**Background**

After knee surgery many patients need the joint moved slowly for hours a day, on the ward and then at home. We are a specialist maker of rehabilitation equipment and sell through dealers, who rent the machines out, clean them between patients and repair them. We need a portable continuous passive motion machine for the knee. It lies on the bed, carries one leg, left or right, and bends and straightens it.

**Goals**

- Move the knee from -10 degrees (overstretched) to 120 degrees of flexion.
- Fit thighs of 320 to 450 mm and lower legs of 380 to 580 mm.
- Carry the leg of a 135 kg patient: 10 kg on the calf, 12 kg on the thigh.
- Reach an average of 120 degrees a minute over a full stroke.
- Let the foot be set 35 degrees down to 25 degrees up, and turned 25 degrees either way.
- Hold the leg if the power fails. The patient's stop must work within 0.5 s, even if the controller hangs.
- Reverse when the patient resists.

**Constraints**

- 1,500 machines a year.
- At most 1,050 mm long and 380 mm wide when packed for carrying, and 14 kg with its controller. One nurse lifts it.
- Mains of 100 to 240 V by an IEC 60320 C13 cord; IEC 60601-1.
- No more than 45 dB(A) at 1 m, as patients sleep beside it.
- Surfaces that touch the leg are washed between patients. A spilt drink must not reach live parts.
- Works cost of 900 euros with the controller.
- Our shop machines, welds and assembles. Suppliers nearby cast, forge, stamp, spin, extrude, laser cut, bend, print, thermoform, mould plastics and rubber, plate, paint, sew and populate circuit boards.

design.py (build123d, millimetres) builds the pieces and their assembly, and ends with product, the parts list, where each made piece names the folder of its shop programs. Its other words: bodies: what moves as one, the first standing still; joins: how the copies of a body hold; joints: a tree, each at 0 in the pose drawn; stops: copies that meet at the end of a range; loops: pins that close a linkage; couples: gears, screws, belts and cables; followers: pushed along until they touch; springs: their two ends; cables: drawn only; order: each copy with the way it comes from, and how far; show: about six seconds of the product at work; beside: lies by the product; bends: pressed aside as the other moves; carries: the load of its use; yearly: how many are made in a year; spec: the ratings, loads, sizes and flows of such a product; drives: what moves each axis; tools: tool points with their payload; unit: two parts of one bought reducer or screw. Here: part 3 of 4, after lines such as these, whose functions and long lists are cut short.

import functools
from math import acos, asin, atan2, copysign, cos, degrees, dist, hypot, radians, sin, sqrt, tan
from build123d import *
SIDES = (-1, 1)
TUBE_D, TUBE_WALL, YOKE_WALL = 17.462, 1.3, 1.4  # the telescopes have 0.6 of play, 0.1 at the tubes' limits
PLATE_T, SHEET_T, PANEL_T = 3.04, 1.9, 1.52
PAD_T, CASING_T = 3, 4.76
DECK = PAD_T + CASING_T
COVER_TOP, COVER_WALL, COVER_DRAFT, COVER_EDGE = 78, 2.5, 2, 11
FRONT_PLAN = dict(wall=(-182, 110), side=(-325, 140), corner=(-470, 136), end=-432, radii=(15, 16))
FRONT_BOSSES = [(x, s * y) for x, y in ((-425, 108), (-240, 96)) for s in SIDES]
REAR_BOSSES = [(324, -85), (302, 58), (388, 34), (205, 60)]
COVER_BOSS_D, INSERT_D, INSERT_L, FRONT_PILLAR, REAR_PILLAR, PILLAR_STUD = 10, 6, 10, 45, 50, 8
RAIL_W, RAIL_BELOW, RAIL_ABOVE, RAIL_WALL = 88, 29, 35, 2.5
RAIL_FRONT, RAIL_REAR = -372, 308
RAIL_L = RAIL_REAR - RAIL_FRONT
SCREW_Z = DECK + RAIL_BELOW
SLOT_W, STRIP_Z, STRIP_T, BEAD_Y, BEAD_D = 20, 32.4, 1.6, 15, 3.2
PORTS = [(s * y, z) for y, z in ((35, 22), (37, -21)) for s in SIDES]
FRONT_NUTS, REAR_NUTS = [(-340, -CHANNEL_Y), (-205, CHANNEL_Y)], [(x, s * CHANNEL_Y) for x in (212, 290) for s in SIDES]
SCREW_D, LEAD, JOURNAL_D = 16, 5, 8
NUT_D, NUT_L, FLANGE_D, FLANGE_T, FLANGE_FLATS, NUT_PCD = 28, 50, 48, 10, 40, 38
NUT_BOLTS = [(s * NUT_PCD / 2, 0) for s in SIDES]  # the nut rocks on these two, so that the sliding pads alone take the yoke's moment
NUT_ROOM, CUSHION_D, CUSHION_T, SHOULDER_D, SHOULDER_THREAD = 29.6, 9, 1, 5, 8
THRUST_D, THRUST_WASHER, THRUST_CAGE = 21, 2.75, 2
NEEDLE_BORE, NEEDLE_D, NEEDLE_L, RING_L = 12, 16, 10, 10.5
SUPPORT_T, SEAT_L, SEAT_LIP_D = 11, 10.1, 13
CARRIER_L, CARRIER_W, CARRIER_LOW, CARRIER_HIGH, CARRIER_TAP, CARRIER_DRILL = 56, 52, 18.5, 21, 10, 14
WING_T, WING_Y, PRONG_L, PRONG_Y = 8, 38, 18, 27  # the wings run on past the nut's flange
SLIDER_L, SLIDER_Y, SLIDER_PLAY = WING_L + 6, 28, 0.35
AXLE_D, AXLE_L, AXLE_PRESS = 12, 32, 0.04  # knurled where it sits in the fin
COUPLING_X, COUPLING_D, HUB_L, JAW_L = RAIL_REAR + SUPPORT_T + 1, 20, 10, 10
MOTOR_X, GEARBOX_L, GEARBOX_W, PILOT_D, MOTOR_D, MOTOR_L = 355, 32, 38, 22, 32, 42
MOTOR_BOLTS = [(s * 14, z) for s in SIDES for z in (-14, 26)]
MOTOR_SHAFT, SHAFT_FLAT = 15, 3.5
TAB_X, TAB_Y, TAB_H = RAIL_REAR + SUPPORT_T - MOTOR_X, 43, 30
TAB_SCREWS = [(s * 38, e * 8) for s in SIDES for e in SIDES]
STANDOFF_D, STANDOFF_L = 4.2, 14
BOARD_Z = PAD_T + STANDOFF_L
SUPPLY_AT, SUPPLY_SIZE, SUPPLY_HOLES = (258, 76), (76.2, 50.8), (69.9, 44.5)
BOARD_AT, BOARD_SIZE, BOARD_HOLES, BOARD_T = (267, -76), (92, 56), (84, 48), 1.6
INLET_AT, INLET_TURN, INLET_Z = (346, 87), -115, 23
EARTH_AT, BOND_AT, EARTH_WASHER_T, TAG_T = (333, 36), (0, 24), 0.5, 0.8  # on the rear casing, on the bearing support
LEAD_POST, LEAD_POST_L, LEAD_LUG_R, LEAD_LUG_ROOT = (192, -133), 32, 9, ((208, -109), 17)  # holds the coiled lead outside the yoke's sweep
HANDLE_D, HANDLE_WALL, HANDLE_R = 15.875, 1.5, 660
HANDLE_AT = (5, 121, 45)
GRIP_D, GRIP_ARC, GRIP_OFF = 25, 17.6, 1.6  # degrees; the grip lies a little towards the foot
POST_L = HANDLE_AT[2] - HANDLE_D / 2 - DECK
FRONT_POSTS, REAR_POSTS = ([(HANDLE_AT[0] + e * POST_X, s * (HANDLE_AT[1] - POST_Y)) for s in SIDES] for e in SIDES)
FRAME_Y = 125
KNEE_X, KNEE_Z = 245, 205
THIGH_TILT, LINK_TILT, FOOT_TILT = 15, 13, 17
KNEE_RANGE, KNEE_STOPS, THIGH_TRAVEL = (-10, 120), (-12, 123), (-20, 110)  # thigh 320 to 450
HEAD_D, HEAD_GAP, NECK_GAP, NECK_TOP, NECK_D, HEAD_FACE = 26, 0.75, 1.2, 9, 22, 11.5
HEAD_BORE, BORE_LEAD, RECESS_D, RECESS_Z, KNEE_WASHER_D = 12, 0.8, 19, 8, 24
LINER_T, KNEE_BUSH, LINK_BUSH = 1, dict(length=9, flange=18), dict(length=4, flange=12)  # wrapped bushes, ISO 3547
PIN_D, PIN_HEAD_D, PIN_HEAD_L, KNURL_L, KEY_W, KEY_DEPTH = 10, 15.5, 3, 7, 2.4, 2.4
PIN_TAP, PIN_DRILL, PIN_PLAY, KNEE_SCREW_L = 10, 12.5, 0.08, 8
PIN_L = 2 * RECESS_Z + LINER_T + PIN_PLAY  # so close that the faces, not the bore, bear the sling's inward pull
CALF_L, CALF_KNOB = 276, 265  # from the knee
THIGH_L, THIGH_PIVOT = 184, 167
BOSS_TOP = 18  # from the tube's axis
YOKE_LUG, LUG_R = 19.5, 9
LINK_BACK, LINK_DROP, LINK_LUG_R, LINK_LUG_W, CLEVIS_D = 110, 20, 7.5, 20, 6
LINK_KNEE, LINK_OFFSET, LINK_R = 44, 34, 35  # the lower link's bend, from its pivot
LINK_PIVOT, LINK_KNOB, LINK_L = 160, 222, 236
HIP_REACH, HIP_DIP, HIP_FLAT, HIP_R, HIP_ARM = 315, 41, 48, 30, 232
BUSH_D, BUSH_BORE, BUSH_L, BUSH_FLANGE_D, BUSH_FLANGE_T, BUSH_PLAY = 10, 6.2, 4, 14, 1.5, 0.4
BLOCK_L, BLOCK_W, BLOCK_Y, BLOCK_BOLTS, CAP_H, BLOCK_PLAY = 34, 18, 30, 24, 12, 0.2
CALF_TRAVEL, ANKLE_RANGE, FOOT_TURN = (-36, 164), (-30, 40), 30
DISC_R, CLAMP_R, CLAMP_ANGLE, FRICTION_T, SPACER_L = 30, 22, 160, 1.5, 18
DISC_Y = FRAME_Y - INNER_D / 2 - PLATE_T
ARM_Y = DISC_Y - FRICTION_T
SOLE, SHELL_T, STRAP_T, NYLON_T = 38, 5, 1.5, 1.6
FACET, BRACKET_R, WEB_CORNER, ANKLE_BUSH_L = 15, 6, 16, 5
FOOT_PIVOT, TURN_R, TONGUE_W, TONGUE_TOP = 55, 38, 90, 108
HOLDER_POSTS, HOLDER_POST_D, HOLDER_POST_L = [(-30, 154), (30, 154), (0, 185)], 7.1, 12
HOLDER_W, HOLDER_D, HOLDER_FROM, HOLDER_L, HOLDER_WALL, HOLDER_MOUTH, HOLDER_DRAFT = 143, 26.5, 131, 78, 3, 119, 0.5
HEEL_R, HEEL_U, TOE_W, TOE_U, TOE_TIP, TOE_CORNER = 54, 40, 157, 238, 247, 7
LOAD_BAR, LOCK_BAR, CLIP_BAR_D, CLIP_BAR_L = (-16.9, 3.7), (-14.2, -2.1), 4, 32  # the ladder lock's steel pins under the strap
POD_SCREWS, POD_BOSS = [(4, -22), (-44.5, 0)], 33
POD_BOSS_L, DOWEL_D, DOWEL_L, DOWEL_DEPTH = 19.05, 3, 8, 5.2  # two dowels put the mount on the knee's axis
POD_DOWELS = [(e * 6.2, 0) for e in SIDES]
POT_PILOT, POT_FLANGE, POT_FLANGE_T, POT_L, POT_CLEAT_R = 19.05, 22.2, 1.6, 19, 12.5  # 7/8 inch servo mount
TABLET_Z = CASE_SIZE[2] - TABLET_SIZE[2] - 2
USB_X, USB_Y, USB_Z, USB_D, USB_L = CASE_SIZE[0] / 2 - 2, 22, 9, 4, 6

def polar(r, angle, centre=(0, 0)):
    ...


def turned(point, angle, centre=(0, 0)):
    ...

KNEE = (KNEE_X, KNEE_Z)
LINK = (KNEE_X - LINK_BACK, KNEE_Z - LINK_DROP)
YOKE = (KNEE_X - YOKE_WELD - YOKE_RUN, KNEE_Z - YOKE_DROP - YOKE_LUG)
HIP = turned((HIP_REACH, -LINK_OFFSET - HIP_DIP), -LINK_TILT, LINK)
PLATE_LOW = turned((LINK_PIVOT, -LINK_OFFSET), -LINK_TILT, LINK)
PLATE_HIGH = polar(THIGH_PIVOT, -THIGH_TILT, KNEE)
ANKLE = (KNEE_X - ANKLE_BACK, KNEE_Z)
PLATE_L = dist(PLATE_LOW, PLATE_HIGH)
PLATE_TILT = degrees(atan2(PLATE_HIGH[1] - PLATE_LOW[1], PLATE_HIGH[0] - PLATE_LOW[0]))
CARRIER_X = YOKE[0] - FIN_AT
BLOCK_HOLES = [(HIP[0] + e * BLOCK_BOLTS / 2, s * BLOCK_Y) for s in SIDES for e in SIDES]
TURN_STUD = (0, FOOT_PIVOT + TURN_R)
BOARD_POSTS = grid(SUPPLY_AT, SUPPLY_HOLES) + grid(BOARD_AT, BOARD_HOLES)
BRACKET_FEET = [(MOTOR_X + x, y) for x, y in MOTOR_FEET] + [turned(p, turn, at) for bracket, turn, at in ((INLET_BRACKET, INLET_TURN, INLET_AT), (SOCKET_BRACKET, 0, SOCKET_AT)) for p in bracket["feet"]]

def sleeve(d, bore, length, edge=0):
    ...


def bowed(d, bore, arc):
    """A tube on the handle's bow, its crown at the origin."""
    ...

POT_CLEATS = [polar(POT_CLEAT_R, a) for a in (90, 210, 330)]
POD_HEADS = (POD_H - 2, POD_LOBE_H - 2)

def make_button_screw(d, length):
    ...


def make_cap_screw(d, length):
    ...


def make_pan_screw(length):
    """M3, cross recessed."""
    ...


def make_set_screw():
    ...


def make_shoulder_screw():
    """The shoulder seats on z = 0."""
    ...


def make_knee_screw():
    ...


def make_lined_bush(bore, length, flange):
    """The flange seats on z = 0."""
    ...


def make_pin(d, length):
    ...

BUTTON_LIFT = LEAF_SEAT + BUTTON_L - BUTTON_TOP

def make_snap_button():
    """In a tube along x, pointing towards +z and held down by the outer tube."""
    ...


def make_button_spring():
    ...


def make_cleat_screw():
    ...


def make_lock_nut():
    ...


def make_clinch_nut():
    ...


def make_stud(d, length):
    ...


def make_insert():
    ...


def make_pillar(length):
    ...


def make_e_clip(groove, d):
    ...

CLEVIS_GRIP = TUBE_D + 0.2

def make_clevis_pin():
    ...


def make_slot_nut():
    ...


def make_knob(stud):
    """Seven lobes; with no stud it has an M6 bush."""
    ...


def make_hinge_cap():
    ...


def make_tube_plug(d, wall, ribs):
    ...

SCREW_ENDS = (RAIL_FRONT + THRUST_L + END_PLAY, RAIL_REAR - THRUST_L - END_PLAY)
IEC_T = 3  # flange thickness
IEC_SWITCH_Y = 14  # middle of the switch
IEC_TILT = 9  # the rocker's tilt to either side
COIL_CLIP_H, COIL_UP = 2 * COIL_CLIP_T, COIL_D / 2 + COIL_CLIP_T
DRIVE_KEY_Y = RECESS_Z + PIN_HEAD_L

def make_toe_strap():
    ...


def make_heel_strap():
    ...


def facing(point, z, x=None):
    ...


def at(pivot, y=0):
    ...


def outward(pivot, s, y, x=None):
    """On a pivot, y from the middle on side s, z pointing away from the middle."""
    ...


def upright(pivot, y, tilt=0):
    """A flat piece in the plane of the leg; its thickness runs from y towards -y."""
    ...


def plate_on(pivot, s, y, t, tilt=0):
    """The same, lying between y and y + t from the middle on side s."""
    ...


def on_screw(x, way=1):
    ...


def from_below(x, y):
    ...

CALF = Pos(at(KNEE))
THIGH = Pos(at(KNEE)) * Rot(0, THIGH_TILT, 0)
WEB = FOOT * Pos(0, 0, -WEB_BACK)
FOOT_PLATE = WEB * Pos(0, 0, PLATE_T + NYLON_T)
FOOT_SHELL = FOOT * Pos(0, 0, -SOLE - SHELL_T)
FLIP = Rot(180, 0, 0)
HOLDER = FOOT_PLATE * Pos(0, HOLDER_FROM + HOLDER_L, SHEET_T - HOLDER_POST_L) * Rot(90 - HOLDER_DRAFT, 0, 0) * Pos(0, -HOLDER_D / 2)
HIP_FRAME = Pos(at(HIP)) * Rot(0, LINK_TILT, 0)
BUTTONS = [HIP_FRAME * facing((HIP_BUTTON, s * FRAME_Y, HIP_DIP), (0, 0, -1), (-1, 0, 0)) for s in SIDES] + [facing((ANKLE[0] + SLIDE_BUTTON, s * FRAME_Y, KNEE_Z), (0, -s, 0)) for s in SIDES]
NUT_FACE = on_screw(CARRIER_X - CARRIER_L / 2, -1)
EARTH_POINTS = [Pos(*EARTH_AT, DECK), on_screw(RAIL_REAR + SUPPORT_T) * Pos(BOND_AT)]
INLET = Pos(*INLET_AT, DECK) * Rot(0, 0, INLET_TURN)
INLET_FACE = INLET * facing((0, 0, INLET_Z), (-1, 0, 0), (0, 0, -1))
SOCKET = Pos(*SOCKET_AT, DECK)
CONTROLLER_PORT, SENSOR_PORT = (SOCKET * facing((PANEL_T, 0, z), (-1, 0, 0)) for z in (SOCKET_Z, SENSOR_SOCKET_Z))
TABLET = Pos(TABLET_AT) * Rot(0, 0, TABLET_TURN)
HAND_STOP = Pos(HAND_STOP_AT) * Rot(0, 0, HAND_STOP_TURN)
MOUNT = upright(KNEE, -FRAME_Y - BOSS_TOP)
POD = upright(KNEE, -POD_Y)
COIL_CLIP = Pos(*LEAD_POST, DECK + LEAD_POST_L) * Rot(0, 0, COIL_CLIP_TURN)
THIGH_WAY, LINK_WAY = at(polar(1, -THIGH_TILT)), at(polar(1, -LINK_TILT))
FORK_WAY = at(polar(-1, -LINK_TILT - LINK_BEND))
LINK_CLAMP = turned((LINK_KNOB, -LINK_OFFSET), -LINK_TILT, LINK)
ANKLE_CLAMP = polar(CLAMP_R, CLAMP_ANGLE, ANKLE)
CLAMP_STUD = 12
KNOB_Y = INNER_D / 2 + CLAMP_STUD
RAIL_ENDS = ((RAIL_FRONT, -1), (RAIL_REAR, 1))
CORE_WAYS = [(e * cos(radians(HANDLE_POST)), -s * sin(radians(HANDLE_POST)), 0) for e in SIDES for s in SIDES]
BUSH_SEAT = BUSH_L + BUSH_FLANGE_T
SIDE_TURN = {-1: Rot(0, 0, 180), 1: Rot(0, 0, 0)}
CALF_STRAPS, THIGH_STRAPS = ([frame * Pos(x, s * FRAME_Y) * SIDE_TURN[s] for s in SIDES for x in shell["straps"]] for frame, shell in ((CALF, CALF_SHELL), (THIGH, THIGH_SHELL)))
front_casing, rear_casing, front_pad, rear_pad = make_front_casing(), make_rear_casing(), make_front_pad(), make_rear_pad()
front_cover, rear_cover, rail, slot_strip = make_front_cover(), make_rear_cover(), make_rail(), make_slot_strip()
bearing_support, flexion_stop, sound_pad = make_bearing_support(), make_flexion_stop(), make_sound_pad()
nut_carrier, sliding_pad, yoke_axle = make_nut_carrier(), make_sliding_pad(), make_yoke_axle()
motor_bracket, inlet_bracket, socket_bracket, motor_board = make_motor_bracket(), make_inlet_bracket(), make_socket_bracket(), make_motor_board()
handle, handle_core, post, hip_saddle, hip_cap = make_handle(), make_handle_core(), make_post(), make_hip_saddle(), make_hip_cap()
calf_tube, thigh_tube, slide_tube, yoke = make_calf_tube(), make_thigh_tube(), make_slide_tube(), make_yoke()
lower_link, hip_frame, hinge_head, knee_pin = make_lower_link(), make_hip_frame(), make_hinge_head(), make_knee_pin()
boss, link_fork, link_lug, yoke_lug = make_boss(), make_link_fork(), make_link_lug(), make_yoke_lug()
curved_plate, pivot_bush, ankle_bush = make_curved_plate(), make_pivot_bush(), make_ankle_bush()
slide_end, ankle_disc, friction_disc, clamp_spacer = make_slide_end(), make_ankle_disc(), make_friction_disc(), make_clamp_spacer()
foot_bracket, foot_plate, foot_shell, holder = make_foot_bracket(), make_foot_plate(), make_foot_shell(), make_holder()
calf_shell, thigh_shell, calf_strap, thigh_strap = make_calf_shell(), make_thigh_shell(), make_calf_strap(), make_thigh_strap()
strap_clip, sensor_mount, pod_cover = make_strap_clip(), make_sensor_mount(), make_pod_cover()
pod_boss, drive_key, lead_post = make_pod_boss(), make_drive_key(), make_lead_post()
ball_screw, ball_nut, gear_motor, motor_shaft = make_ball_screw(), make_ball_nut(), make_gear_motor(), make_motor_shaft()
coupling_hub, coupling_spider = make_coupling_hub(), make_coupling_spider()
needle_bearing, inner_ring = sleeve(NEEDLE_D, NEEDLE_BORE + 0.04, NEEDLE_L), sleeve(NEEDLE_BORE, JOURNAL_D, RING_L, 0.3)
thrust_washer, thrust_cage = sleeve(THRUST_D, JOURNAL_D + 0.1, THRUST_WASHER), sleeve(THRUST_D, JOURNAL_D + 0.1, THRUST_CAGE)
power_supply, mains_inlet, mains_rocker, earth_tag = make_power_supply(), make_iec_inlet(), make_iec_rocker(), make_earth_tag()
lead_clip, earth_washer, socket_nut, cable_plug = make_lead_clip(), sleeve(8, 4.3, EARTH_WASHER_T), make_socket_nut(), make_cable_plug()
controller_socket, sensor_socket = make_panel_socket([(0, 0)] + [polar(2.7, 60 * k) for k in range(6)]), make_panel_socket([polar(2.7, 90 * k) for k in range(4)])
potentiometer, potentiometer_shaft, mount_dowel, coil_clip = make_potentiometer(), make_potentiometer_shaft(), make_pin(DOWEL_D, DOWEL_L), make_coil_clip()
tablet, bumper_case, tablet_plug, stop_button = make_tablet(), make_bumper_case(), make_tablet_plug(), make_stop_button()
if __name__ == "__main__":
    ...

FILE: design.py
    grip, toe_strap, heel_strap = bowed(GRIP_D, HANDLE_D, GRIP_ARC), make_toe_strap(), make_heel_strap()
    clamp_knob, bush_knob = make_knob(CLAMP_STUD), make_knob(0)
    hinge_cap, clevis_pin, slot_nut = make_hinge_cap(), make_clevis_pin(), make_slot_nut()
    tube_plug = make_tube_plug(TUBE_D, TUBE_WALL, 4)
    casing_screw, long_screw, block_screw = make_button_screw(5, 12), make_button_screw(5, 25), make_button_screw(5, 16)
    bracket_screw, holder_screw, tab_screw, board_screw = make_button_screw(4, 6), make_button_screw(4, 8), make_button_screw(4, 10), make_button_screw(3, 6)
    motor_screw, motor_nut, nut_screw, nut_cushion = make_cap_screw(4, 40), make_clinch_nut(), make_shoulder_screw(), sleeve(CUSHION_D, SHOULDER_D + 0.1, CUSHION_T)
    knee_bush, link_bush, knee_screw = make_lined_bush(PIN_D, **KNEE_BUSH), make_lined_bush(CLEVIS_D, **LINK_BUSH), make_knee_screw()
    snap_button, button_spring, clip_bar = make_snap_button(), make_button_spring(), make_pin(CLIP_BAR_D + 0.06, CLIP_BAR_L)  # over its ridges, as they lie in the hole
    pivot_screw, ankle_screw, clamp_screw = make_button_screw(6, 12), make_button_screw(6, 20), make_button_screw(6, 35)
    drive_screw, pod_screw, lobe_screw = make_cap_screw(5, 20), make_pan_screw(30), make_pan_screw(20)
    set_screw, cleat_screw, lock_nut = make_set_screw(), make_cleat_screw(), make_lock_nut()
    foot_stud, holder_post, insert, standoff = make_stud(6, 16), sleeve(HOLDER_POST_D, 4, HOLDER_POST_L), make_insert(), sleeve(STANDOFF_D, 3, STANDOFF_L)
    front_pillar, rear_pillar = make_pillar(FRONT_PILLAR), make_pillar(REAR_PILLAR)
    large_clip, small_clip = make_e_clip(6, 12), make_e_clip(5, 11)
    knee_washer, foot_washer = sleeve(KNEE_WASHER_D, HEAD_BORE + 0.15, 2 * HEAD_GAP), sleeve(12, 6.4, NYLON_T)

    assembly = Compound(children=[
        Location((0, 0, PAD_T)) * rear_casing,  # Rear casing-1
        Location((0, 0, PAD_T)) * front_casing,  # Front casing-1
        Location() * front_pad,  # Front pad-1
        Location() * rear_pad,  # Rear pad-1
        Location() * front_cover,  # Front cover-1
        Location() * rear_cover,  # Rear cover-1
        *[facing((*p, DECK + high), (0, 0, -1)) * insert for bosses, high in ((FRONT_BOSSES, FRONT_PILLAR), (REAR_BOSSES, REAR_PILLAR)) for p in bosses],  # Insert

        *[Pos(*p, DECK) * front_pillar for p in FRONT_BOSSES],  # Front pillar
        *[Pos(*p, DECK) * rear_pillar for p in REAR_BOSSES],  # Rear pillar
        *[from_below(x, y) * casing_screw for x, y in FRONT_BOSSES + REAR_BOSSES],  # Cover screw
        Location((RAIL_FRONT, 0, SCREW_Z)) * rail,  # Rail-1
        *[Pos(RAIL_FRONT + RAIL_L / 2, 0, SCREW_Z + STRIP_Z) * SIDE_TURN[s] * slot_strip for s in SIDES],  # Slot strip
        *[Pos(x, y, DECK + RAIL_WALL) * slot_nut for x, y in FRONT_NUTS + REAR_NUTS],  # Slot nut
        *[from_below(x, y) * casing_screw for x, y in FRONT_NUTS + REAR_NUTS + FRONT_POSTS + REAR_POSTS + [LEAD_POST]],  # Casing screw
        *[on_screw(x + e * SUPPORT_T, -e) * bearing_support for x, e in RAIL_ENDS],  # Bearing support
        *[on_screw(x, e) * Pos(*p, SUPPORT_T) * drive_screw for x, e in RAIL_ENDS for p in PORTS],  # Support screw
        *[on_screw(x + e * (SEAT_L - NEEDLE_L), e) * needle_bearing for x, e in RAIL_ENDS],  # Needle bearing
        *[on_screw(x + e * 0.3, e) * inner_ring for x, e in RAIL_ENDS],  # Inner ring
        *[on_screw(x - e * k * (THRUST_WASHER + THRUST_CAGE), -e) * thrust_washer for k in (0, 1) for x, e in RAIL_ENDS],  # Thrust washer
        *[on_screw(x - e * THRUST_WASHER, -e) * thrust_cage for x, e in RAIL_ENDS],  # Thrust cage
        on_screw(RAIL_FRONT - SUPPORT_T - 0.12, -1) * large_clip,  # Screw clip-1
        on_screw(RAIL_REAR, -1) * flexion_stop,  # Flexion stop-1
        Location((0, 0, SCREW_Z)) * ball_screw,  # Ball screw-1
        Location((CARRIER_X - CARRIER_L / 2 - CUSHION_T, 0, SCREW_Z)) * ball_nut,  # Ball nut-1
        Location((CARRIER_X, 0, SCREW_Z)) * nut_carrier,  # Nut carrier-1
        *[NUT_FACE * Pos(p) * nut_screw for p in NUT_BOLTS],  # Nut screw
        *[NUT_FACE * Pos(*p, z) * nut_cushion for z in (0, CUSHION_T + FLANGE_T) for p in NUT_BOLTS],  # Nut cushion
        *[outward((CARRIER_X - PRONG_L / 2, SCREW_Z), s, SLIDER_Y) * sliding_pad for s in SIDES],  # Sliding pad
        upright(YOKE, AXLE_L / 2) * yoke_axle,  # Yoke axle-1
        facing((COUPLING_X, 0, SCREW_Z), (1, 0, 0), (0, 0, 1)) * coupling_hub,  # Coupling hub-1
        facing((COUPLING_X + 2 * HUB_L + JAW_L, 0, SCREW_Z), (-1, 0, 0), (0, -1, 0)) * coupling_hub,  # Coupling hub-2
        on_screw(COUPLING_X + HUB_L) * coupling_spider,  # Coupling spider-1
        Location((COUPLING_X + HUB_L / 2, 0, SCREW_Z + SHAFT_FLAT + 6)) * set_screw,  # Set screw-1
        outward((COUPLING_X + 1.5 * HUB_L + JAW_L, SCREW_Z), -1, SHAFT_FLAT + 6) * set_screw,  # Set screw-2
        Location((MOTOR_X, 0, SCREW_Z)) * gear_motor,  # Gear motor-1
        Location((MOTOR_X, 0, SCREW_Z)) * motor_shaft,  # Motor shaft-1
        Location((MOTOR_X, 0, DECK)) * motor_bracket,  # Motor bracket-1
        *[on_screw(MOTOR_X + GEARBOX_L) * Pos(p) * motor_screw for p in MOTOR_BOLTS],  # Motor screw
        *[on_screw(MOTOR_X - SHEET_T, -1) * Pos(p) * motor_nut for p in MOTOR_BOLTS],  # Motor nut
        *[on_screw(MOTOR_X + TAB_X + SHEET_T) * Pos(p) * tab_screw for p in TAB_SCREWS],  # Tab screw
        Location((MOTOR_X + GEARBOX_L / 2, 0, DECK + SHEET_T)) * sound_pad,  # Sound pad-1
        INLET * inlet_bracket,  # Inlet bracket-1
        INLET_FACE * mains_inlet,  # Mains inlet-1
        INLET_FACE * mains_rocker,  # Mains rocker-1
        SOCKET * socket_bracket,  # Socket bracket-1
        CONTROLLER_PORT * controller_socket,  # Controller socket-1
        SENSOR_PORT * sensor_socket,  # Sensor socket-1
        *[port * Pos(0, 0, PANEL_T) * socket_nut for port in (CONTROLLER_PORT, SENSOR_PORT)],  # Socket nut
        CONTROLLER_PORT * cable_plug,  # Controller plug-1
        SENSOR_PORT * cable_plug,  # Sensor plug-1
        *[Pos(*p, DECK + t) * bracket_screw for p, t in zip(BRACKET_FEET, 4 * [SHEET_T] + 4 * [PANEL_T])],  # Bracket screw
        *[point * earth_washer for point in EARTH_POINTS],  # Earth washer
        *[point * Pos(0, 0, EARTH_WASHER_T) * earth_tag for point in EARTH_POINTS],  # Earth tag
        *[point * Pos(0, 0, EARTH_WASHER_T + TAG_T) * bracket_screw for point in EARTH_POINTS],  # Earth screw
        *[Pos(*p, PAD_T) * standoff for p in BOARD_POSTS],  # Standoff
        Location((*SUPPLY_AT, BOARD_Z)) * power_supply,  # Power supply-1
        Location((*BOARD_AT, BOARD_Z)) * motor_board,  # Motor board-1
        *[Pos(*p, BOARD_Z + BOARD_T) * board_screw for p in BOARD_POSTS],  # Board screw
        *[facing((*p, DECK + POST_L / 2), (0, 0, -e * s), (-e, 0, 0)) * post for e, posts in zip(SIDES, (FRONT_POSTS, REAR_POSTS)) for s, p in zip(SIDES, posts)],  # Post
        Location((*LEAD_POST, DECK)) * lead_post,  # Lead post-1
        COIL_CLIP * coil_clip,  # Coil clip-1
        COIL_CLIP * Pos(0, 0, COIL_CLIP_H) * casing_screw,  # Clip screw-1
        *[Pos(HANDLE_AT[0], s * HANDLE_AT[1], HANDLE_AT[2]) * SIDE_TURN[s] * handle for s in SIDES],  # Handle
        *[Pos(HANDLE_AT[0], s * (HANDLE_AT[1] - HANDLE_R), HANDLE_AT[2]) * SIDE_TURN[s] * Rot(0, 0, s * GRIP_OFF) * Pos(0, HANDLE_R) * grip for s in SIDES],  # Grip
        *[facing((*p, HANDLE_AT[2]), way, (0, 0, 1)) * handle_core for p, way in zip(FRONT_POSTS + REAR_POSTS, CORE_WAYS)],  # Handle core
        *[Pos(*p, HANDLE_AT[2] + HANDLE_D / 2) * long_screw for p in FRONT_POSTS + REAR_POSTS],  # Handle screw
        *[facing(at(HIP, s * BLOCK_Y), (0, 1, 0)) * hip_saddle for s in SIDES],  # Hip saddle
        *[upright(HIP, s * BLOCK_Y) * hip_cap for s in SIDES],  # Hip cap
        *[from_below(x, y) * block_screw for x, y in BLOCK_HOLES],  # Saddle screw
        *[Pos(x, y, HIP[1] + CAP_H) * long_screw for x, y in BLOCK_HOLES],  # Cap screw
        HIP_FRAME * hip_frame,  # Hip frame-1
        *[place * snap_button for place in BUTTONS],  # Snap button
        *[place * button_spring for place in BUTTONS],  # Button spring

        *[CALF * Pos(0, s * FRAME_Y) * Rot(45 + 45 * s, 0, 0) * calf_tube for s in SIDES],  # Calf tube
        Location((YOKE[0], 0, YOKE[1] + YOKE_LUG)) * yoke,  # Yoke-1
        *[plate_on(YOKE, s, AXLE_L / 2 + BUSH_PLAY, PLATE_T) * yoke_lug for s in SIDES],  # Yoke lug
        *[plate_on(LINK, s, FRAME_Y - (PLATE_T + LINER_T) / 2, PLATE_T) * link_lug for s in SIDES],  # Link lug
        *[outward(LINK, s, FRAME_Y + (PLATE_T - LINER_T) / 2) * link_bush for s in SIDES],  # Link bush
        *[facing(at(KNEE, s * FRAME_Y), (0, 1, 0)) * hinge_head for s in SIDES],  # Calf head
        *[facing(at(KNEE, s * FRAME_Y), (0, -1, 0), [-v for v in THIGH_WAY]) * hinge_head for s in SIDES],  # Thigh head
        *[THIGH * Pos(0, s * FRAME_Y) * thigh_tube for s in SIDES],  # Thigh tube
        *[THIGH * facing((THIGH_L, s * FRAME_Y, 0), (1, 0, 0)) * tube_plug for s in SIDES],  # Tube plug
        *[upright(KNEE, s * FRAME_Y + HEAD_GAP) * knee_washer for s in SIDES],  # Knee washer
        *[upright(KNEE, s * FRAME_Y - RECESS_Z) * knee_pin for s in SIDES],  # Knee pin
        *[facing(at(KNEE, s * FRAME_Y + RECESS_Z), (0, 1, 0)) * knee_bush for s in SIDES],  # Knee bush
        *[facing(at(KNEE, s * FRAME_Y + PIN_L - RECESS_Z), (0, 1, 0)) * knee_screw for s in SIDES],  # Knee screw
        *[facing(at(KNEE, s * FRAME_Y + e * HEAD_FACE), (0, e, 0)) * hinge_cap for s, e in ((-1, 1), (1, 1), (1, -1))],  # Hinge cap
        *[CALF * Pos(-CALF_KNOB, s * FRAME_Y) * boss for s in SIDES],  # Calf boss
        outward((KNEE_X - POD_BOSS, KNEE_Z), -1, FRAME_Y) * pod_boss,  # Pod boss-1
        *[outward(PLATE_HIGH, s, FRAME_Y, THIGH_WAY) * boss for s in SIDES],  # Thigh boss
        *[outward(p, s, FRAME_Y, LINK_WAY) * boss for p in (PLATE_LOW, LINK_CLAMP) for s in SIDES],  # Link boss
        *[upright(LINK, s * FRAME_Y, -LINK_TILT) * lower_link for s in SIDES],  # Lower link
        *[facing(at(LINK, s * FRAME_Y), FORK_WAY, (-FORK_WAY[2], 0, FORK_WAY[0])) * link_fork for s in SIDES],  # Link fork
        *[outward(LINK, s, FRAME_Y + TUBE_D / 2) * clevis_pin for s in SIDES],  # Clevis pin
        *[outward(LINK, s, FRAME_Y + TUBE_D / 2 - CLEVIS_GRIP - 0.72) * small_clip for s in SIDES],  # Clevis clip
        *[plate_on(PLATE_LOW, s, FRAME_Y + BOSS_TOP + BUSH_PLAY, PLATE_T, PLATE_TILT) * curved_plate for s in SIDES],  # Curved plate
        *[outward(p, s, y) * pivot_bush for p, y in ((YOKE, AXLE_L / 2), (PLATE_HIGH, FRAME_Y + BOSS_TOP), (PLATE_LOW, FRAME_Y + BOSS_TOP)) for s in SIDES],  # Pivot bush
        *[outward(p, s, y + BUSH_SEAT) * pivot_screw for p, y in ((YOKE, AXLE_L / 2), (PLATE_HIGH, FRAME_Y + BOSS_TOP), (PLATE_LOW, FRAME_Y + BOSS_TOP)) for s in SIDES],  # Pivot screw
        *[CALF * Pos(-CALF_KNOB, s * FRAME_Y, KNOB_Y) * clamp_knob for s in SIDES],  # Calf knob
        *[outward(LINK_CLAMP, s, FRAME_Y + KNOB_Y) * clamp_knob for s in SIDES],  # Thigh knob
        MOUNT * sensor_mount,  # Sensor mount-1
        *[MOUNT * Pos(x - POD_BOSS, y, -DOWEL_DEPTH) * mount_dowel for x, y in POD_DOWELS],  # Mount dowel
        upright(KNEE, -FRAME_Y - DRIVE_KEY_Y) * drive_key,  # Drive key-1
        MOUNT * Pos(-POD_BOSS, 0, PLATE_T) * lead_clip,  # Lead clip-1
        MOUNT * Pos(-POD_BOSS, 0, PLATE_T + 1) * pivot_screw,  # Mount screw-1
        MOUNT * Pos(0, 0, PLATE_T) * potentiometer,  # Potentiometer-1
        MOUNT * Pos(0, 0, PLATE_T) * potentiometer_shaft,  # Potentiometer shaft-1
        *[MOUNT * Pos(*p, PLATE_T + POT_FLANGE_T) * cleat_screw for p in POT_CLEATS],  # Cleat screw
        POD * pod_cover,  # Pod cover-1
        POD * Pos(*POD_SCREWS[0], POD_HEADS[0]) * pod_screw,  # Pod screw-1
        POD * Pos(*POD_SCREWS[1], POD_HEADS[1]) * lobe_screw,  # Lobe screw-1
        CALF * calf_shell,  # Calf shell-1
        THIGH * thigh_shell,  # Thigh shell-1
        *[place * calf_strap for place in CALF_STRAPS],  # Calf strap
        *[place * thigh_strap for place in THIGH_STRAPS],  # Thigh strap
        *[place * strap_clip for place in CALF_STRAPS + THIGH_STRAPS],  # Strap clip
        *[place * facing((-CLIP_BAR_L / 2, *LOAD_BAR), (1, 0, 0)) * clip_bar for place in CALF_STRAPS + THIGH_STRAPS],  # Load bar
        *[place * facing((-CLIP_BAR_L / 2, *LOCK_BAR), (1, 0, 0)) * clip_bar for place in CALF_STRAPS + THIGH_STRAPS],  # Lock bar

        *[Pos(at(ANKLE, s * FRAME_Y)) * Rot(90 - 90 * s, 0, 0) * slide_tube for s in SIDES],  # Slide tube
        *[facing(at(ANKLE, s * FRAME_Y), (1, 0, 0)) * slide_end for s in SIDES],  # Slide end
        *[plate_on(ANKLE, s, DISC_Y, PLATE_T) * ankle_disc for s in SIDES],  # Ankle disc
        *[plate_on(ANKLE, s, ARM_Y, FRICTION_T, CLAMP_ANGLE) * friction_disc for s in SIDES],  # Friction disc
        *[outward(ANKLE, s, DISC_Y) * FLIP * ankle_bush for s in SIDES],  # Ankle bush
        *[outward(ANKLE, s, DISC_Y - ANKLE_BUSH_L - BUSH_FLANGE_T) * FLIP * ankle_screw for s in SIDES],  # Ankle screw
        *[outward(ANKLE_CLAMP, s, ARM_Y - PLATE_T) * FLIP * clamp_screw for s in SIDES],  # Clamp screw
        *[outward(ANKLE_CLAMP, s, DISC_Y + PLATE_T) * clamp_spacer for s in SIDES],  # Clamp spacer
        *[outward(ANKLE_CLAMP, s, DISC_Y + PLATE_T + SPACER_L) * bush_knob for s in SIDES],  # Ankle knob
        WEB * foot_bracket,  # Foot bracket-1
        *[FOOT_PLATE * Pos(*p, SHEET_T) * FLIP * holder_post for p in HOLDER_POSTS],  # Holder post
        HOLDER * holder,  # Holder-1
        *[FOOT_PLATE * Pos(*p, SHEET_T - HOLDER_POST_L - HOLDER_WALL) * FLIP * holder_screw for p in HOLDER_POSTS],  # Holder screw
        FOOT_PLATE * foot_plate,  # Foot plate-1
        *[FOOT_PLATE * Pos(*p, SHEET_T) * FLIP * foot_stud for p in ((0, FOOT_PIVOT), TURN_STUD)],  # Foot stud
        *[WEB * Pos(*p, z) * foot_washer for z in (PLATE_T, -NYLON_T) for p in ((0, FOOT_PIVOT), TURN_STUD)],  # Foot washer
        WEB * Pos(0, FOOT_PIVOT, -NYLON_T) * FLIP * lock_nut,  # Foot nut-1
        WEB * Pos(*TURN_STUD, -NYLON_T) * FLIP * bush_knob,  # Foot knob-1
        FOOT_SHELL * foot_shell,  # Foot shell-1
        FOOT_SHELL * toe_strap,  # Toe strap-1
        FOOT_SHELL * heel_strap,  # Heel strap-1

        TABLET * bumper_case,  # Bumper case-1
        TABLET * Pos(0, 0, TABLET_Z) * tablet,  # Tablet-1
        TABLET * Pos(USB_X, USB_Y, USB_Z) * tablet_plug,  # Tablet plug-1
        HAND_STOP * stop_button,  # Stop button-1
    ])


# ---------------------------------------------------------------- product

def made(folder, material, finish, **more):
    return {"folder": folder, "material": material, "finish": finish, **more}


def bought(name, material, finish, grams, **more):
    return {"bought": name, "material": material, "finish": finish, "grams": grams, **more}


def thread(male, d, pitch, start, end):
    return {"male": male, "d": d, "pitch": pitch, "from": list(start), "to": list(end)}


def copies(name, *numbers):
    return [f"{name}-{k}" for k in numbers or (1,)]


def both(*names):
    return [copy for name in names for copy in copies(name, 1, 2)]


def pairs(a, b, how):
    return [[x, y, how] for x, y in zip(a, b)]


SWINGS, FOOT_ROOM = [k / 10 for k in range(-200, 1200)], 12


def knee_angle(swing):
    """The knee's flexion when the lower links have swung so far from the drawn pose against the calf frame."""
    low = turned((LINK_PIVOT, -LINK_OFFSET), -LINK_TILT - swing, LINK)
    reach = dist(KNEE, low)
    return -degrees(atan2(low[1] - KNEE_Z, low[0] - KNEE_X)) - degrees(acos((reach ** 2 + THIGH_PIVOT ** 2 - PLATE_L ** 2) / (2 * reach * THIGH_PIVOT)))


def calf_pose(swing, thigh):
    """The yoke's pivot and the calf frame's tilt at that swing, with the thigh drawn out so far."""
    hip = turned((HIP_REACH + thigh, -LINK_OFFSET - HIP_DIP), -LINK_TILT - swing, LINK)
    run = sqrt(dist(YOKE, hip) ** 2 - (HIP[1] - YOKE[1]) ** 2)
    return (HIP[0] - run, YOKE[1]), degrees(atan2(HIP[1] - YOKE[1], run) - atan2(hip[1] - YOKE[1], hip[0] - YOKE[0]))


def carriage_travel(knee, thigh=0):
    """How far the carriage is from its drawn place at that flexion."""
    pivot, _ = calf_pose(min(SWINGS, key=lambda swing: abs(knee_angle(swing) - knee)), thigh)
    return round(pivot[0] - YOKE[0])


def flexion_limit(thigh, calf, ankle=0, turn=0):
    """The deepest flexion that the controller takes with these four hand settings: heel and holder stay clear of the base."""
    heel_back = SOLE + SHELL_T
    holder_back = heel_back + STRAP_T + HOLDER_POST_L + HOLDER_D
    holder = [FOOT_PIVOT + turned((s * HOLDER_W / 2, u - FOOT_PIVOT), turn)[1] for s in SIDES for u in (HOLDER_FROM, HOLDER_FROM + HOLDER_L)]
    corners = [turned(p, FOOT_TILT + ankle, (ANKLE[0] - calf - YOKE[0], ANKLE[1] - YOKE[1])) for p in [(-heel_back, HEEL_U - HEEL_R)] + [(-holder_back, u) for u in holder]]
    for swing in SWINGS:
        pivot, tilt = calf_pose(swing, thigh)
        room = min(z - (COVER_TOP if x < FRONT_PLAN["wall"][0] + FOOT_ROOM else SCREW_Z + RAIL_ABOVE) for x, z in (turned(p, tilt, pivot) for p in corners))
        if knee_angle(swing) >= KNEE_RANGE[1] or room < FOOT_ROOM:
            return int(knee_angle(swing))


STROKE = [carriage_travel(angle) for angle in KNEE_RANGE]
MOTOR_TORQUE, MOTOR_PEAK, MOTOR_RPM, SCREW_YIELD = 0.6, 0.61, 110, 0.9  # N m at the gearbox's output; the peak is the bridge's current limit
THRUST_PER_TORQUE = 2000 * 3.1416 * SCREW_YIELD / LEAD

STEEL, STRONG_STEEL, ALU, SHEET_ALU = "mild steel S235", "structural steel S355", "aluminium 6061-T6", "aluminium 5052-H32"
CALF_STEEL = "alloy steel 25CrMo4"  # normalised, ordered to yield at 460 N/mm2 or more
TEAL, BLUE, MINT, CREAM = "#4fae9f plastic", "#1fb0cc plastic", "#6fd3bd", "#dcd8c4 paint"
SCREW_UNIT = "ball screw and nut 16 x 5, thread 665 long, 8 mm journals, 13.5 kN"
MOTOR_UNIT = "coreless gear motor 12 V 20 W with self-locking worm gearbox 40:1, 110 rpm, 0.6 N m"
COUPLING_UNIT = "jaw coupling 20 x 30, bores 8, 3 N m"
POT_UNIT = "servo-mount potentiometer 10 k, two tracks, 340 degrees, 7/8 inch"
INLET_UNIT = "IEC appliance inlet with switch and two-pole fuse drawer, T 750 mA, C14, snap-in, 1.5 mm"
BUTTON_UNIT = "tube snap button 5 mm, single, for 9/16 inch tube"
LINED = "mild steel strip with sintered bronze and PTFE lining"
X, Y, Z = [1, 0, 0], [0, 1, 0], [0, 0, 1]

PIECES = {
    "Front casing": made("front_casing", SHEET_ALU, CREAM),
    "Rear casing": made("rear_casing", SHEET_ALU, CREAM),
    "Front pad": made("front_pad", "foam", "#d8d4c0 foam"),
    "Rear pad": made("rear_pad", "foam", "#d8d4c0 foam"),
    "Front cover": made("front_cover", "ABS V0", TEAL),
    "Rear cover": made("rear_cover", "ABS V0", TEAL),
    "Rail": made("rail", "aluminium 6063-T6", "anodised aluminium"),
    "Slot strip": made("slot_strip", "rubber EPDM", "black rubber"),
    "Bearing support": made("bearing_support", ALU, "aluminium"),
    "Flexion stop": made("flexion_stop", "rubber NBR", "black rubber"),
    "Sound pad": made("sound_pad", "foam", "dark grey foam"),
    "Nut carrier": made("nut_carrier", ALU, "aluminium"),
    "Sliding pad": made("sliding_pad", "HDPE", "white plastic"),
    "Yoke axle": made("yoke_axle", "stainless steel 303", "stainless steel"),
    "Motor bracket": made("motor_bracket", "steel DC01", "zinc steel"),
    "Inlet bracket": made("inlet_bracket", "steel DC01", "zinc steel"),
    "Socket bracket": made("socket_bracket", "steel DC01", "zinc steel"),
    "Motor board": made("motor_board", "FR4", "green circuit board"),
    "Handle": made("handle", "aluminium 6063-T6", "anodised aluminium"),
    "Handle core": made("handle_core", ALU, "aluminium"),
    "Post": made("post", ALU, "#4fae9f paint"),
    "Lead post": made("lead_post", ALU, "aluminium"),
    "Hip saddle": made("hip_saddle", "acetal (POM)", "black plastic"),
    "Hip cap": made("hip_cap", "acetal (POM)", "black plastic"),
    **{name: made(name.lower().replace(" ", "_"), STEEL, "chrome") for name in (
        "Thigh tube", "Slide end", "Lower link", "Pod boss", "Link fork", "Link lug", "Yoke lug", "Curved plate", "Ankle disc")},
    "Yoke": made("yoke", STRONG_STEEL, "chrome"),
    "Calf tube": made("calf_tube", CALF_STEEL, "chrome"),
    "Slide tube": made("slide_tube", CALF_STEEL, "chrome"),
    "Hip frame": made("hip_frame", STRONG_STEEL, "chrome"),
    **{name: made("hinge_head", "cast steel", "chrome") for name in ("Calf head", "Thigh head")},
    **{name: made("boss", STEEL, "chrome") for name in ("Calf boss", "Thigh boss", "Link boss")},
    "Knee pin": made("knee_pin", "stainless steel 303", "stainless steel"),
    **{name + " bush": made(name.lower() + "_bush", "phosphor bronze", "bronze") for name in ("Pivot", "Ankle")},
    "Friction disc": made("friction_disc", "rubber NBR", "black rubber"),  # 90 Shore A
    "Clamp spacer": made("clamp_spacer", ALU, "aluminium"),
    "Foot bracket": made("foot_bracket", STRONG_STEEL, MINT + " paint"),
    "Foot plate": made("foot_plate", "steel DC01", MINT + " paint"),
    "Holder": made("holder", "ABS", MINT + " plastic"),
    "Sensor mount": made("sensor_mount", "steel DC01", "zinc steel"),
    "Drive key": made("drive_key", "acetal (POM)", "black plastic"),
    "Pod cover": made("pod_cover", "ABS", "#5cc4b0 plastic"),
    **{name + " shell": made(name.lower() + "_shell", "TPU", BLUE) for name in ("Foot", "Calf", "Thigh")},
    **{name + " strap": made(name.lower() + "_strap", "fabric", "black fabric") for name in ("Calf", "Thigh")},
    "Strap clip": made("strap_clip", "acetal (POM)", "black plastic"),

    "Ball screw": bought(SCREW_UNIT, "bearing steel", "bright steel", 1020, threads=[thread(True, SCREW_D, LEAD, (SCREW_ENDS[0], 0, 0), (SCREW_ENDS[1], 0, 0))]),
    "Ball nut": bought(SCREW_UNIT, "bearing steel", "grey steel", 220, threads=[thread(False, SCREW_D, LEAD, (-FLANGE_T, 0, 0), (NUT_L - FLANGE_T, 0, 0))]),
    "Needle bearing": bought("drawn cup needle bearing HK1210, 12 x 16 x 10", "bearing steel", "bright steel", 4.6),
    "Inner ring": bought("needle bearing inner ring IR 8 x 12 x 10.5", "bearing steel", "bright steel", 5),
    "Thrust washer": bought("thrust bearing washer LS 0821, 8 x 21 x 2.75", "bearing steel", "bright steel", 6),
    "Thrust cage": bought("needle thrust bearing cage AXK 0821, 8 x 21 x 2", "bearing steel", "grey steel", 2),
    "Nut screw": bought("shoulder screw 5 x 12, M4, 12.9", "alloy steel 12.9", "blackened steel", 4.5, threads=[thread(True, 4, 0.7, (0, 0, 0), (0, 0, -SHOULDER_THREAD))]),
    "Nut cushion": bought("polyurethane washer 5 x 9 x 1, 95 Shore A", "polyurethane", "yellow plastic", 0.05),
    "Gear motor": bought(MOTOR_UNIT, "zinc alloy and steel", "grey steel", 400),
    "Motor shaft": bought(MOTOR_UNIT, "steel", "bright steel", 14),
    "Coupling hub": bought(COUPLING_UNIT, "aluminium", "aluminium", 8, threads=[thread(False, 4, 0.7, (COUPLING_D / 2, 0, HUB_L / 2), (JOURNAL_D / 2, 0, HUB_L / 2))]),
    "Coupling spider": bought(COUPLING_UNIT, "polyurethane", "red plastic", 2),
    "Power supply": bought("open frame medical power supply 100 to 240 V to 12 V, 2.5 A, 30 W, fused, IEC 60601-1, 2 MOPP", "circuit board", "green circuit board", 68),
    "Mains inlet": bought(INLET_UNIT, "pa6", "black plastic", 27),
    "Mains rocker": bought(INLET_UNIT, "pc", "black plastic", 1.5),
    "Earth tag": bought("ring terminal M4", "tinned copper", "tin", 1),
    "Earth washer": bought("toothed lock washer DIN 6797 A 4.3", "steel", "zinc steel", 0.2),
    "Lead clip": bought("steel cable clamp, P form, cable 3.8, M6 hole", "steel", "zinc steel", 1.5),
    "Coil clip": bought("nylon P-clip 13, M5 hole", "PA66", "black plastic", 1.3, flexible=True),
    **{name + " socket": bought(f"GX aviation connector, 12 mm panel socket, {pins} pins, 125 V, {amps} A", "zinc alloy", "nickel", 6, threads=[thread(True, 12, 1, (0, 0, 0), (0, 0, 9.5))])
       for name, pins, amps in (("Controller", 7, 3), ("Sensor", 4, 5))},
    "Socket nut": bought("panel nut M12 x 1", "brass", "nickel", 1, threads=[thread(False, 12, 1, (0, 0, 0), (0, 0, 2))]),
    **{name + " plug": bought(f"GX12 cable plug, {pins} pins", "zinc alloy", "black plastic", 12, threads=[thread(False, 12, 1, (0, 0, 5), (0, 0, 9.5))]) for name, pins in (("Controller", 7), ("Sensor", 4))},
    "Potentiometer": bought(POT_UNIT, "aluminium", "blue plastic", 14),
    "Potentiometer shaft": bought(POT_UNIT, "stainless steel", "stainless steel", 3),
    "Tablet": bought("tablet computer, 7 inch", "glass", "#1b2238 plastic", 280),
    "Bumper case": bought("tablet bumper case, 7 inch", "silicone", "black rubber", 130),
    "Tablet plug": bought("angled USB plug", "PVC", "black plastic", 4),
    "Stop button": bought("hand-held push button, one opening contact, sealed to IP67", "ABS", "red plastic", 35),
    "Grip": bought("foam handle grip 16 x 25 x 200", "foam", "black foam", 12),
    **{name + " strap": bought("hook-and-loop fabric strap 38 x 450", "fabric", "black fabric", 14, flexible=True) for name in ("Toe", "Heel")},

    **{name + " knob": bought(f"lobed knob 30, M6x{CLAMP_STUD} stud with brass tip", "acetal", "black plastic", 13, threads=[thread(True, 6, 1, (0, 0, 0), (0, 0, -CLAMP_STUD))]) for name in ("Calf", "Thigh")},
    **{name + " knob": bought("lobed knob 30, M6 bush", "acetal", "black plastic", 12, threads=[thread(False, 6, 1, (0, 0, 0), (0, 0, 12))]) for name in ("Ankle", "Foot")},
    "Hinge cap": bought(f"ribbed hole plug {RECESS_D}, hollow, domed head 22", "PA6", "black plastic", 0.6),
    "Tube plug": bought("ribbed tube end plug 17.5 x 1.3", "LDPE", "black plastic", 1),
    "Clevis pin": bought("grooved clevis pin 6 x 20", "stainless steel", "stainless steel", 5),
    "Knee bush": bought("flanged composite bush 10 x 12 x 9, flange 18", LINED, "tin-plated steel", 3.39),
    "Link bush": bought("flanged composite bush 6 x 8 x 4, flange 12", LINED, "tin-plated steel", 1.13),
    "Knee washer": bought("composite thrust washer 12 x 24 x 1.5", LINED, "tin-plated steel", 3.8),
    "Knee screw": bought("wafer head socket screw M6 x 8, head 15 x 2", "stainless steel", "stainless steel", 4, threads=[thread(True, 6, 1, (0, 0, 0), (0, 0, -KNEE_SCREW_L))]),
    "Snap button": bought(BUTTON_UNIT, "steel", "zinc steel", 0.8),
    "Button spring": bought(BUTTON_UNIT, "spring steel", "zinc steel", 1.4, flexible=True),
    **{name + " bar": bought(f"grooved pin {CLIP_BAR_D} x {CLIP_BAR_L}, ISO 8740", "stainless steel", "stainless steel", 3.2) for name in ("Load", "Lock")},
    **{name + " pillar": bought(f"hexagon spacer M5, male and female, {length} long, {material}", material, finish, grams,
                                threads=[thread(False, 5, 0.8, (0, 0, 0), (0, 0, INSERT_L)), thread(True, 5, 0.8, (0, 0, length), (0, 0, length + PILLAR_STUD))])
       for name, length, material, finish, grams in (("Front", FRONT_PILLAR, "aluminium", "aluminium", 7), ("Rear", REAR_PILLAR, "PA6", "white plastic", 3))},
    "Slot nut": bought("half-round slot nut M5", "steel", "zinc steel", 4, threads=[thread(False, 5, 0.8, (0, 0, 0), (0, 0, 5))]),
    **{name: {"bought": size, "finish": "stainless steel"} for size, names in {
        "ISO7380 M5x12": ("Cover screw", "Casing screw", "Clip screw"), "ISO7380 M5x16": ("Saddle screw",), "ISO7380 M5x25": ("Handle screw", "Cap screw"),
        "ISO4762 M5x20": ("Support screw",), "ISO7380 M4x6": ("Bracket screw", "Earth screw"), "ISO7380 M4x8": ("Holder screw",), "ISO7380 M4x10": ("Tab screw",), "ISO4762 M4x40": ("Motor screw",),
        "ISO7380 M3x6": ("Board screw",), "ISO7045 M3x30": ("Pod screw",), "ISO7045 M3x20": ("Lobe screw",), "ISO7045 M2.5x5": ("Cleat screw",),
        "ISO7380 M6x12": ("Pivot screw", "Mount screw"), "ISO7380 M6x20": ("Ankle screw",), "ISO7380 M6x35": ("Clamp screw",), "ISO4026 M4x6": ("Set screw",),
        "ISO2338 3x8": ("Mount dowel",)}.items() for name in names},
    **{name: {"bought": size} for size, names in {
        "ISO7040 M6": ("Foot nut",), "STUD M6x16": ("Foot stud",), "CLINCH M4": ("Motor nut",), "STANDOFF M4x12": ("Holder post",),
        "INSERT M5x10": ("Insert",), "STANDOFF M3x14": ("Standoff",), "DIN6799 6": ("Screw clip",), "DIN6799 5": ("Clevis clip",),
        "NYLON M6": ("Foot washer",)}.items() for name in names},
}

THREE, FOUR, EIGHT = range(1, 4), range(1, 5), range(1, 9)
BUTTON_BODIES = 2 * ["hip frame"] + 2 * ["foot slides"]
CLIP_PARTS = ("Strap clip", "Load bar", "Lock bar")
BODIES = {
    "base": ["Rear casing-1"],
    "rocker": ["Mains rocker-1"],
    "screw": ["Ball screw-1", "Motor shaft-1", "Coupling spider-1", "Screw clip-1", *both("Coupling hub", "Set screw", "Inner ring", "Thrust cage"), *copies("Thrust washer", 3, 4)],
    "carriage": ["Nut carrier-1", "Ball nut-1", "Yoke axle-1", *copies("Nut cushion", *FOUR), *both("Nut screw", "Sliding pad", "Pivot bush", "Pivot screw")],
    "calf": ["Yoke-1", *both("Calf tube", "Yoke lug", "Link lug", "Link bush", "Calf head", "Knee bush", "Calf boss", "Calf knob", "Knee washer", "Hinge cap", "Mount dowel"), "Pod boss-1", "Sensor mount-1", "Lead clip-1", "Mount screw-1",
             "Potentiometer-1", *copies("Cleat screw", 1, 2, 3), "Pod cover-1", "Pod screw-1", "Lobe screw-1", "Calf shell-1", *copies("Calf strap", *FOUR), *[copy for name in CLIP_PARTS for copy in copies(name, *FOUR)]],
    "thigh": [*both("Thigh tube", "Thigh head", "Thigh boss", "Tube plug", "Knee pin", "Knee screw"), "Hinge cap-3", "Drive key-1", "Potentiometer shaft-1", *copies("Pivot bush", 3, 4), *copies("Pivot screw", 3, 4),
              "Thigh shell-1", *copies("Thigh strap", *FOUR), *[copy for name in CLIP_PARTS for copy in copies(name, 5, 6, 7, 8)]],
    "curved plates": both("Curved plate"),
    "hip frame": ["Hip frame-1", *both("Button spring")],
    "lower links": [*both("Lower link", "Link fork", "Clevis pin", "Clevis clip", "Thigh knob"), *copies("Link boss", *FOUR), *copies("Pivot bush", 5, 6), *copies("Pivot screw", 5, 6)],
    "foot slides": both("Slide tube", "Slide end", "Ankle disc", "Ankle bush", "Ankle screw") + copies("Button spring", 3, 4),
    **{f"button {k}": [f"Snap button-{k}"] for k in FOUR},
    "foot bracket": ["Foot bracket-1", *both("Friction disc", "Clamp screw", "Clamp spacer", "Ankle knob")],
    "foot": ["Foot plate-1", "Foot shell-1", "Toe strap-1", "Heel strap-1", "Foot nut-1", "Foot knob-1", *both("Foot stud"), *copies("Foot washer", *FOUR),
             "Holder-1", *copies("Holder post", *THREE), *copies("Holder screw", *THREE)],
}

JOINS = [
    # TIG welds, made in jigs before plating; a copper mandrel keeps each telescope's bore round and clear
    *[join for a, b in (("Calf head", "Calf tube"), ("Calf boss", "Calf tube"), ("Link lug", "Calf tube"), ("Thigh head", "Thigh tube"), ("Thigh boss", "Thigh tube"),
                        ("Link fork", "Lower link"), ("Ankle disc", "Slide tube"), ("Slide end", "Slide tube")) for join in pairs(both(a), both(b), "weld")],
    *pairs(both("Calf tube", "Yoke lug"), 4 * ["Yoke-1"], "weld"),
    *pairs(copies("Link boss", *FOUR), 2 * both("Lower link"), "weld"),
    ["Pod boss-1", "Calf tube-1", "weld"],
    *pairs(both("Mount dowel"), 2 * ["Pod boss-1"], "press"),
    *pairs(copies("Insert", *EIGHT), 4 * ["Front cover-1"] + 4 * ["Rear cover-1"], "press"),  # knurled and heat-set
    *pairs(copies("Standoff", *EIGHT), 8 * ["Rear casing-1"], "press"),  # self-clinching
    *pairs(both("Needle bearing", "Knee pin", "Knee bush", "Link bush", "Tube plug", "Grip"), both("Bearing support", "Thigh head", "Calf head", "Link lug", "Thigh tube", "Handle"), "press"),
    *pairs(copies("Load bar", *EIGHT) + copies("Lock bar", *EIGHT), 2 * copies("Strap clip", *EIGHT), "press"),
    *pairs(copies("Hinge cap", 1, 2, 3), [*both("Calf head"), "Thigh head-2"], "press"),
    *pairs(copies("Motor nut", *FOUR), 4 * ["Motor bracket-1"], "press"),  # self-clinching
    *pairs(both("Foot stud") + copies("Holder post", *THREE), 5 * ["Foot plate-1"], "press"),  # self-clinching; their flush heads are not drawn
    ["Yoke axle-1", "Nut carrier-1", "press"], ["Tablet-1", "Bumper case-1", "press"], ["Tablet plug-1", "Tablet-1", "press"],  # the case is stretched on and the plug pushed in
    ["Front pad-1", "Front casing-1", "glue"], ["Rear pad-1", "Rear casing-1", "glue"], ["Sound pad-1", "Motor bracket-1", "glue"], ["Flexion stop-1", "Bearing support-2", "glue"],
    ["Foot shell-1", "Foot plate-1", "snap"], ["Mains inlet-1", "Inlet bracket-1", "snap"], ["Screw clip-1", "Ball screw-1", "snap"],
    *pairs(both("Clevis clip"), both("Clevis pin"), "snap"),
    *pairs(copies("Strap clip", *EIGHT), [tube for tube in both("Calf tube", "Thigh tube") for _ in SIDES], "snap"),
    *pairs(copies("Calf strap", *FOUR) + copies("Thigh strap", *FOUR), 4 * ["Calf shell-1"] + 4 * ["Thigh shell-1"], "sew"),
    ["Toe strap-1", "Foot plate-1", "tie"], ["Heel strap-1", "Foot plate-1", "tie"],  # threaded through its eyes, and closed round the foot by hook and loop
]

# The carriage's range is that of the thigh as drawn, 340; at the longest, -10 degrees lie 110 further towards the foot
# The knee's own stops end the stroke at -12 and 123 degrees, whatever the thigh's length; at the shortest, the rubber stop comes first.
# A long shin or a pointed foot comes down to the base as the knee bends. The controller asks for both lengths and both foot angles at each start and keeps to flexion_limit.
# It proves them by a slow first stroke, and turns 10 degrees short of any place where the current rises. No setting lets the foot reach the base before the thrust is down to 200 N.
# Each length is clamped by two knobs, of which holds_by names one. At its long end two snap buttons spring into the outer tubes; pressed in, they let it come apart.
JOINTS = [
    {"name": "carriage", "type": "slide", "on": "base", "moves": "carriage", "at": [YOKE[0], 0, SCREW_Z], "axis": X, "range": STROKE, "after": {"thigh length": 0}},
    {"name": "screw", "type": "hinge", "on": "base", "moves": "screw", "at": [0, 0, SCREW_Z], "axis": X},
    {"name": "yoke", "type": "hinge", "on": "carriage", "moves": "calf", "at": at(YOKE), "axis": Y},
    {"name": "knee", "type": "hinge", "on": "calf", "moves": "thigh", "at": at(KNEE, -FRAME_Y), "axis": Y},
    {"name": "plate", "type": "hinge", "on": "thigh", "moves": "curved plates", "at": at(PLATE_HIGH, -FRAME_Y - BOSS_TOP), "axis": Y},
    {"name": "hip", "type": "hinge", "on": "base", "moves": "hip frame", "at": at(HIP), "axis": Y},
    {"name": "thigh length", "type": "slide", "on": "hip frame", "moves": "lower links", "at": at(LINK_CLAMP, -FRAME_Y), "axis": [-v for v in LINK_WAY], "range": list(THIGH_TRAVEL),
     "holds_by": ["Thigh knob-1", "Hip frame-1"]},
    {"name": "calf length", "type": "slide", "on": "calf", "moves": "foot slides", "at": at(ANKLE, -FRAME_Y), "axis": [-1, 0, 0], "range": list(CALF_TRAVEL), "comes_out": True,
     "holds_by": ["Calf knob-1", "Slide tube-1"]},
    {"name": "ankle", "type": "hinge", "on": "foot slides", "moves": "foot bracket", "at": at(ANKLE), "axis": [0, -1, 0], "range": [a - FOOT_TILT for a in ANKLE_RANGE], "holds_by": ["Friction disc-1", "Ankle disc-1"]},
    {"name": "foot rotation", "type": "hinge", "on": "foot bracket", "moves": "foot", "at": list((WEB * Pos(0, FOOT_PIVOT)).position), "axis": at(polar(1, FOOT_TILT)), "range": [-FOOT_TURN, FOOT_TURN],
     "holds_by": ["Foot washer-4", "Foot bracket-1"]},
    {"name": "mains switch", "type": "hinge", "on": "base", "moves": "rocker", "at": list((INLET_FACE * Pos(0, IEC_SWITCH_Y, IEC_T - 1)).position), "axis": [*polar(1, INLET_TURN - 90), 0], "range": [0, 2 * IEC_TILT],
     "holds_by": ["Mains rocker-1", "Mains inlet-1"]},
    *[{"name": f"button {k}", "type": "slide", "on": body, "moves": f"button {k}", "at": list(place.position), "axis": list(place.z_axis.direction), "range": [0, BUTTON_LIFT]}
      for k, body, place in zip(FOUR, BUTTON_BODIES, BUTTONS)],
]


def put(names, way=None, travel=40, **more):
    step = {"put": [names] if isinstance(names, str) else list(names), **more}
    return {**step, "from": list(way), "travel": travel} if way else step


def each_side(name, travel=40, first=1, way=1):
    """A near and a far copy, each from its own side."""
    return [put(f"{name}-{first + k}", (0, s * way, 0), travel) for k, s in enumerate(SIDES)]


def each_end(name, travel=40, first=1):
    return [put(f"{name}-{first + k}", (e, 0, 0), travel) for k, e in enumerate(SIDES)]


def group(name, *steps):
    return {"group": name, "steps": list(steps)}


def back(way):
    return [-v for v in way]


def button_in(k):
    """Squeezed, and pushed along the tube until it springs into its hole."""
    place = BUTTONS[k - 1]
    return put([f"Snap button-{k}", f"Button spring-{k}"], path=[list(place.z_axis.direction * -2.2), list(place.x_axis.direction * 70)])


SOLE_WAY, INLET_WAY = at(polar(1, FOOT_TILT)), (*polar(-1, INLET_TURN), 0)
THIGH_UP, NEAR, BELOW = at(polar(1, 90 - THIGH_TILT)), back(Y), back(Z)
NUMBERED = list(zip((1, 2), SIDES))
# Pivot, knee, ankle, clamp, mount, nut, motor and set screws go in with thread locker; bronze bushes, screw and pads are greased.
# The motor bracket is tightened with a sleeve in its pilot hole that centres it on the screw's coupling hub.
ORDER = [
    group("spindle", put(["Ball screw-1", "Ball nut-1"]), put(both("Nut cushion"), X, 45), put("Nut carrier-1", X, 580), put(copies("Nut cushion", 3, 4), back(X), 25), put(both("Nut screw"), back(X), 25),
          *each_side("Sliding pad", 15), put("Yoke axle-1", NEAR)),
    group("front support", put("Bearing support-1"), put("Needle bearing-1", X, 15)),
    group("rear support", put("Bearing support-2"), put("Needle bearing-2", back(X), 15), put("Flexion stop-1", back(X), 15)),
    group("rail", put("Rail-1"), put(copies("Slot nut", 1, 2), back(X), 190), put(copies("Slot nut", 3, 4, 5, 6), X, 120), put("@spindle", back(X), 730), *[put(strip, X, 690) for strip in both("Slot strip")],
          *each_end("Thrust washer", 45, 3), *each_end("Thrust cage", 45), *each_end("Thrust washer", 45), put("@front support", back(X), 30), put("@rear support", X, 45),
          put(copies("Support screw", *FOUR), back(X), 25), put(copies("Support screw", 5, 6, 7, 8), X, 25), *each_end("Inner ring", 30), put("Screw clip-1", NEAR, 50),
          put("Coupling hub-1", X, 15), put("Set screw-1", Z, 10), put("Coupling spider-1", X, 15)),
    group("motor bracket", put("Motor bracket-1"), put(copies("Motor nut", *FOUR), back(X), 10), put("Sound pad-1", Z, 20)),
    group("motor", put(["Gear motor-1", "Motor shaft-1"]), put("Coupling hub-2", back(X), 15), put("Set screw-2", NEAR, 10)),
    group("hip frame", put("Hip frame-1"), button_in(1), button_in(2)),
    *[group(f"clip {k}", put(f"Strap clip-{k}"), put([f"Load bar-{k}", f"Lock bar-{k}"], X if k in FOUR else THIGH_WAY, 35)) for k in EIGHT],
    group("front cover", put("Front cover-1"), put(copies("Insert", *FOUR), BELOW, 60), put(copies("Front pillar", *FOUR), BELOW, 60)),
    group("rear cover", put("Rear cover-1"), put(copies("Insert", 5, 6, 7, 8), BELOW, 65), put(copies("Rear pillar", *FOUR), BELOW, 65)),
    *[group(f"handle {k}", put(f"Handle-{k}"), put(f"Grip-{k}", along=f"Handle-{k}"), *[put(f"Handle core-{n}", CORE_WAYS[n - 1], 20) for n in (k, k + 2)]) for k in (1, 2)],
    group("calf frame", put("Yoke-1"), put(both("Yoke lug"), BELOW, 20), put(both("Calf tube"), Z, 30), put(both("Calf head"), X, 20), put(both("Link lug"), BELOW, 20), put(both("Calf boss"), Z, 20), put("Pod boss-1", NEAR, 20)),
    *[group(f"thigh {k}", put(f"Thigh tube-{k}"), put(f"Thigh head-{k}", back(THIGH_WAY), 20), put(f"Thigh boss-{k}", (0, s, 0), 20)) for k, s in NUMBERED],
    *[group(f"link {k}", put(f"Lower link-{k}"), put(f"Link fork-{k}", FORK_WAY, 20), put(copies("Link boss", k, k + 2), (0, s, 0), 20)) for k, s in NUMBERED],
    *[group(f"slide {k}", put(f"Slide tube-{k}"), put(f"Ankle disc-{k}", (0, -s, 0), 20), put(f"Slide end-{k}", back(X), 25), button_in(k + 2)) for k, s in NUMBERED],
    group("sensor", put("Sensor mount-1"), put(["Potentiometer-1", "Potentiometer shaft-1"], NEAR, 20), put(copies("Cleat screw", 1, 2, 3), NEAR, 20)),
    group("leg frame", put("@calf frame"), put(both("Knee bush"), Y, 15), *each_side("Link bush", 10), put(both("Knee washer"), NEAR, 25), put("@thigh 1", NEAR, 25), put("@thigh 2", NEAR, 25),
          put(both("Knee pin"), NEAR, 25), put(both("Knee screw"), Y, 15),
          put(both("Hinge cap"), Y, 10), put("Hinge cap-3", NEAR, 10), put(both("Tube plug"), THIGH_WAY, 15), put("@link 1", back(FORK_WAY), 30), put("@link 2", back(FORK_WAY), 30),
          *each_side("Clevis pin", 25), put("Clevis clip-1", X, 15), put("Clevis clip-2", X, 15), put("@hip frame", LINK_WAY, 200), *each_side("Curved plate", 15),
          *each_side("Pivot bush", 10, 3), *each_side("Pivot bush", 10, 5), *each_side("Pivot screw", 15, 3), *each_side("Pivot screw", 15, 5), *each_side("Thigh knob", 15),
          put(both("Mount dowel"), NEAR, 10), put("Drive key-1", NEAR, 10), put("@sensor", NEAR, 20), put("Lead clip-1", NEAR, 15), put("Mount screw-1", NEAR, 15), put("Pod cover-1", NEAR, 35), put(["Pod screw-1", "Lobe screw-1"], NEAR, 35)),
    group("foot plate", put("Foot plate-1"), put(both("Foot stud") + copies("Holder post", *THREE), SOLE_WAY, 20), put(both("Foot washer"), back(SOLE_WAY), 20)),
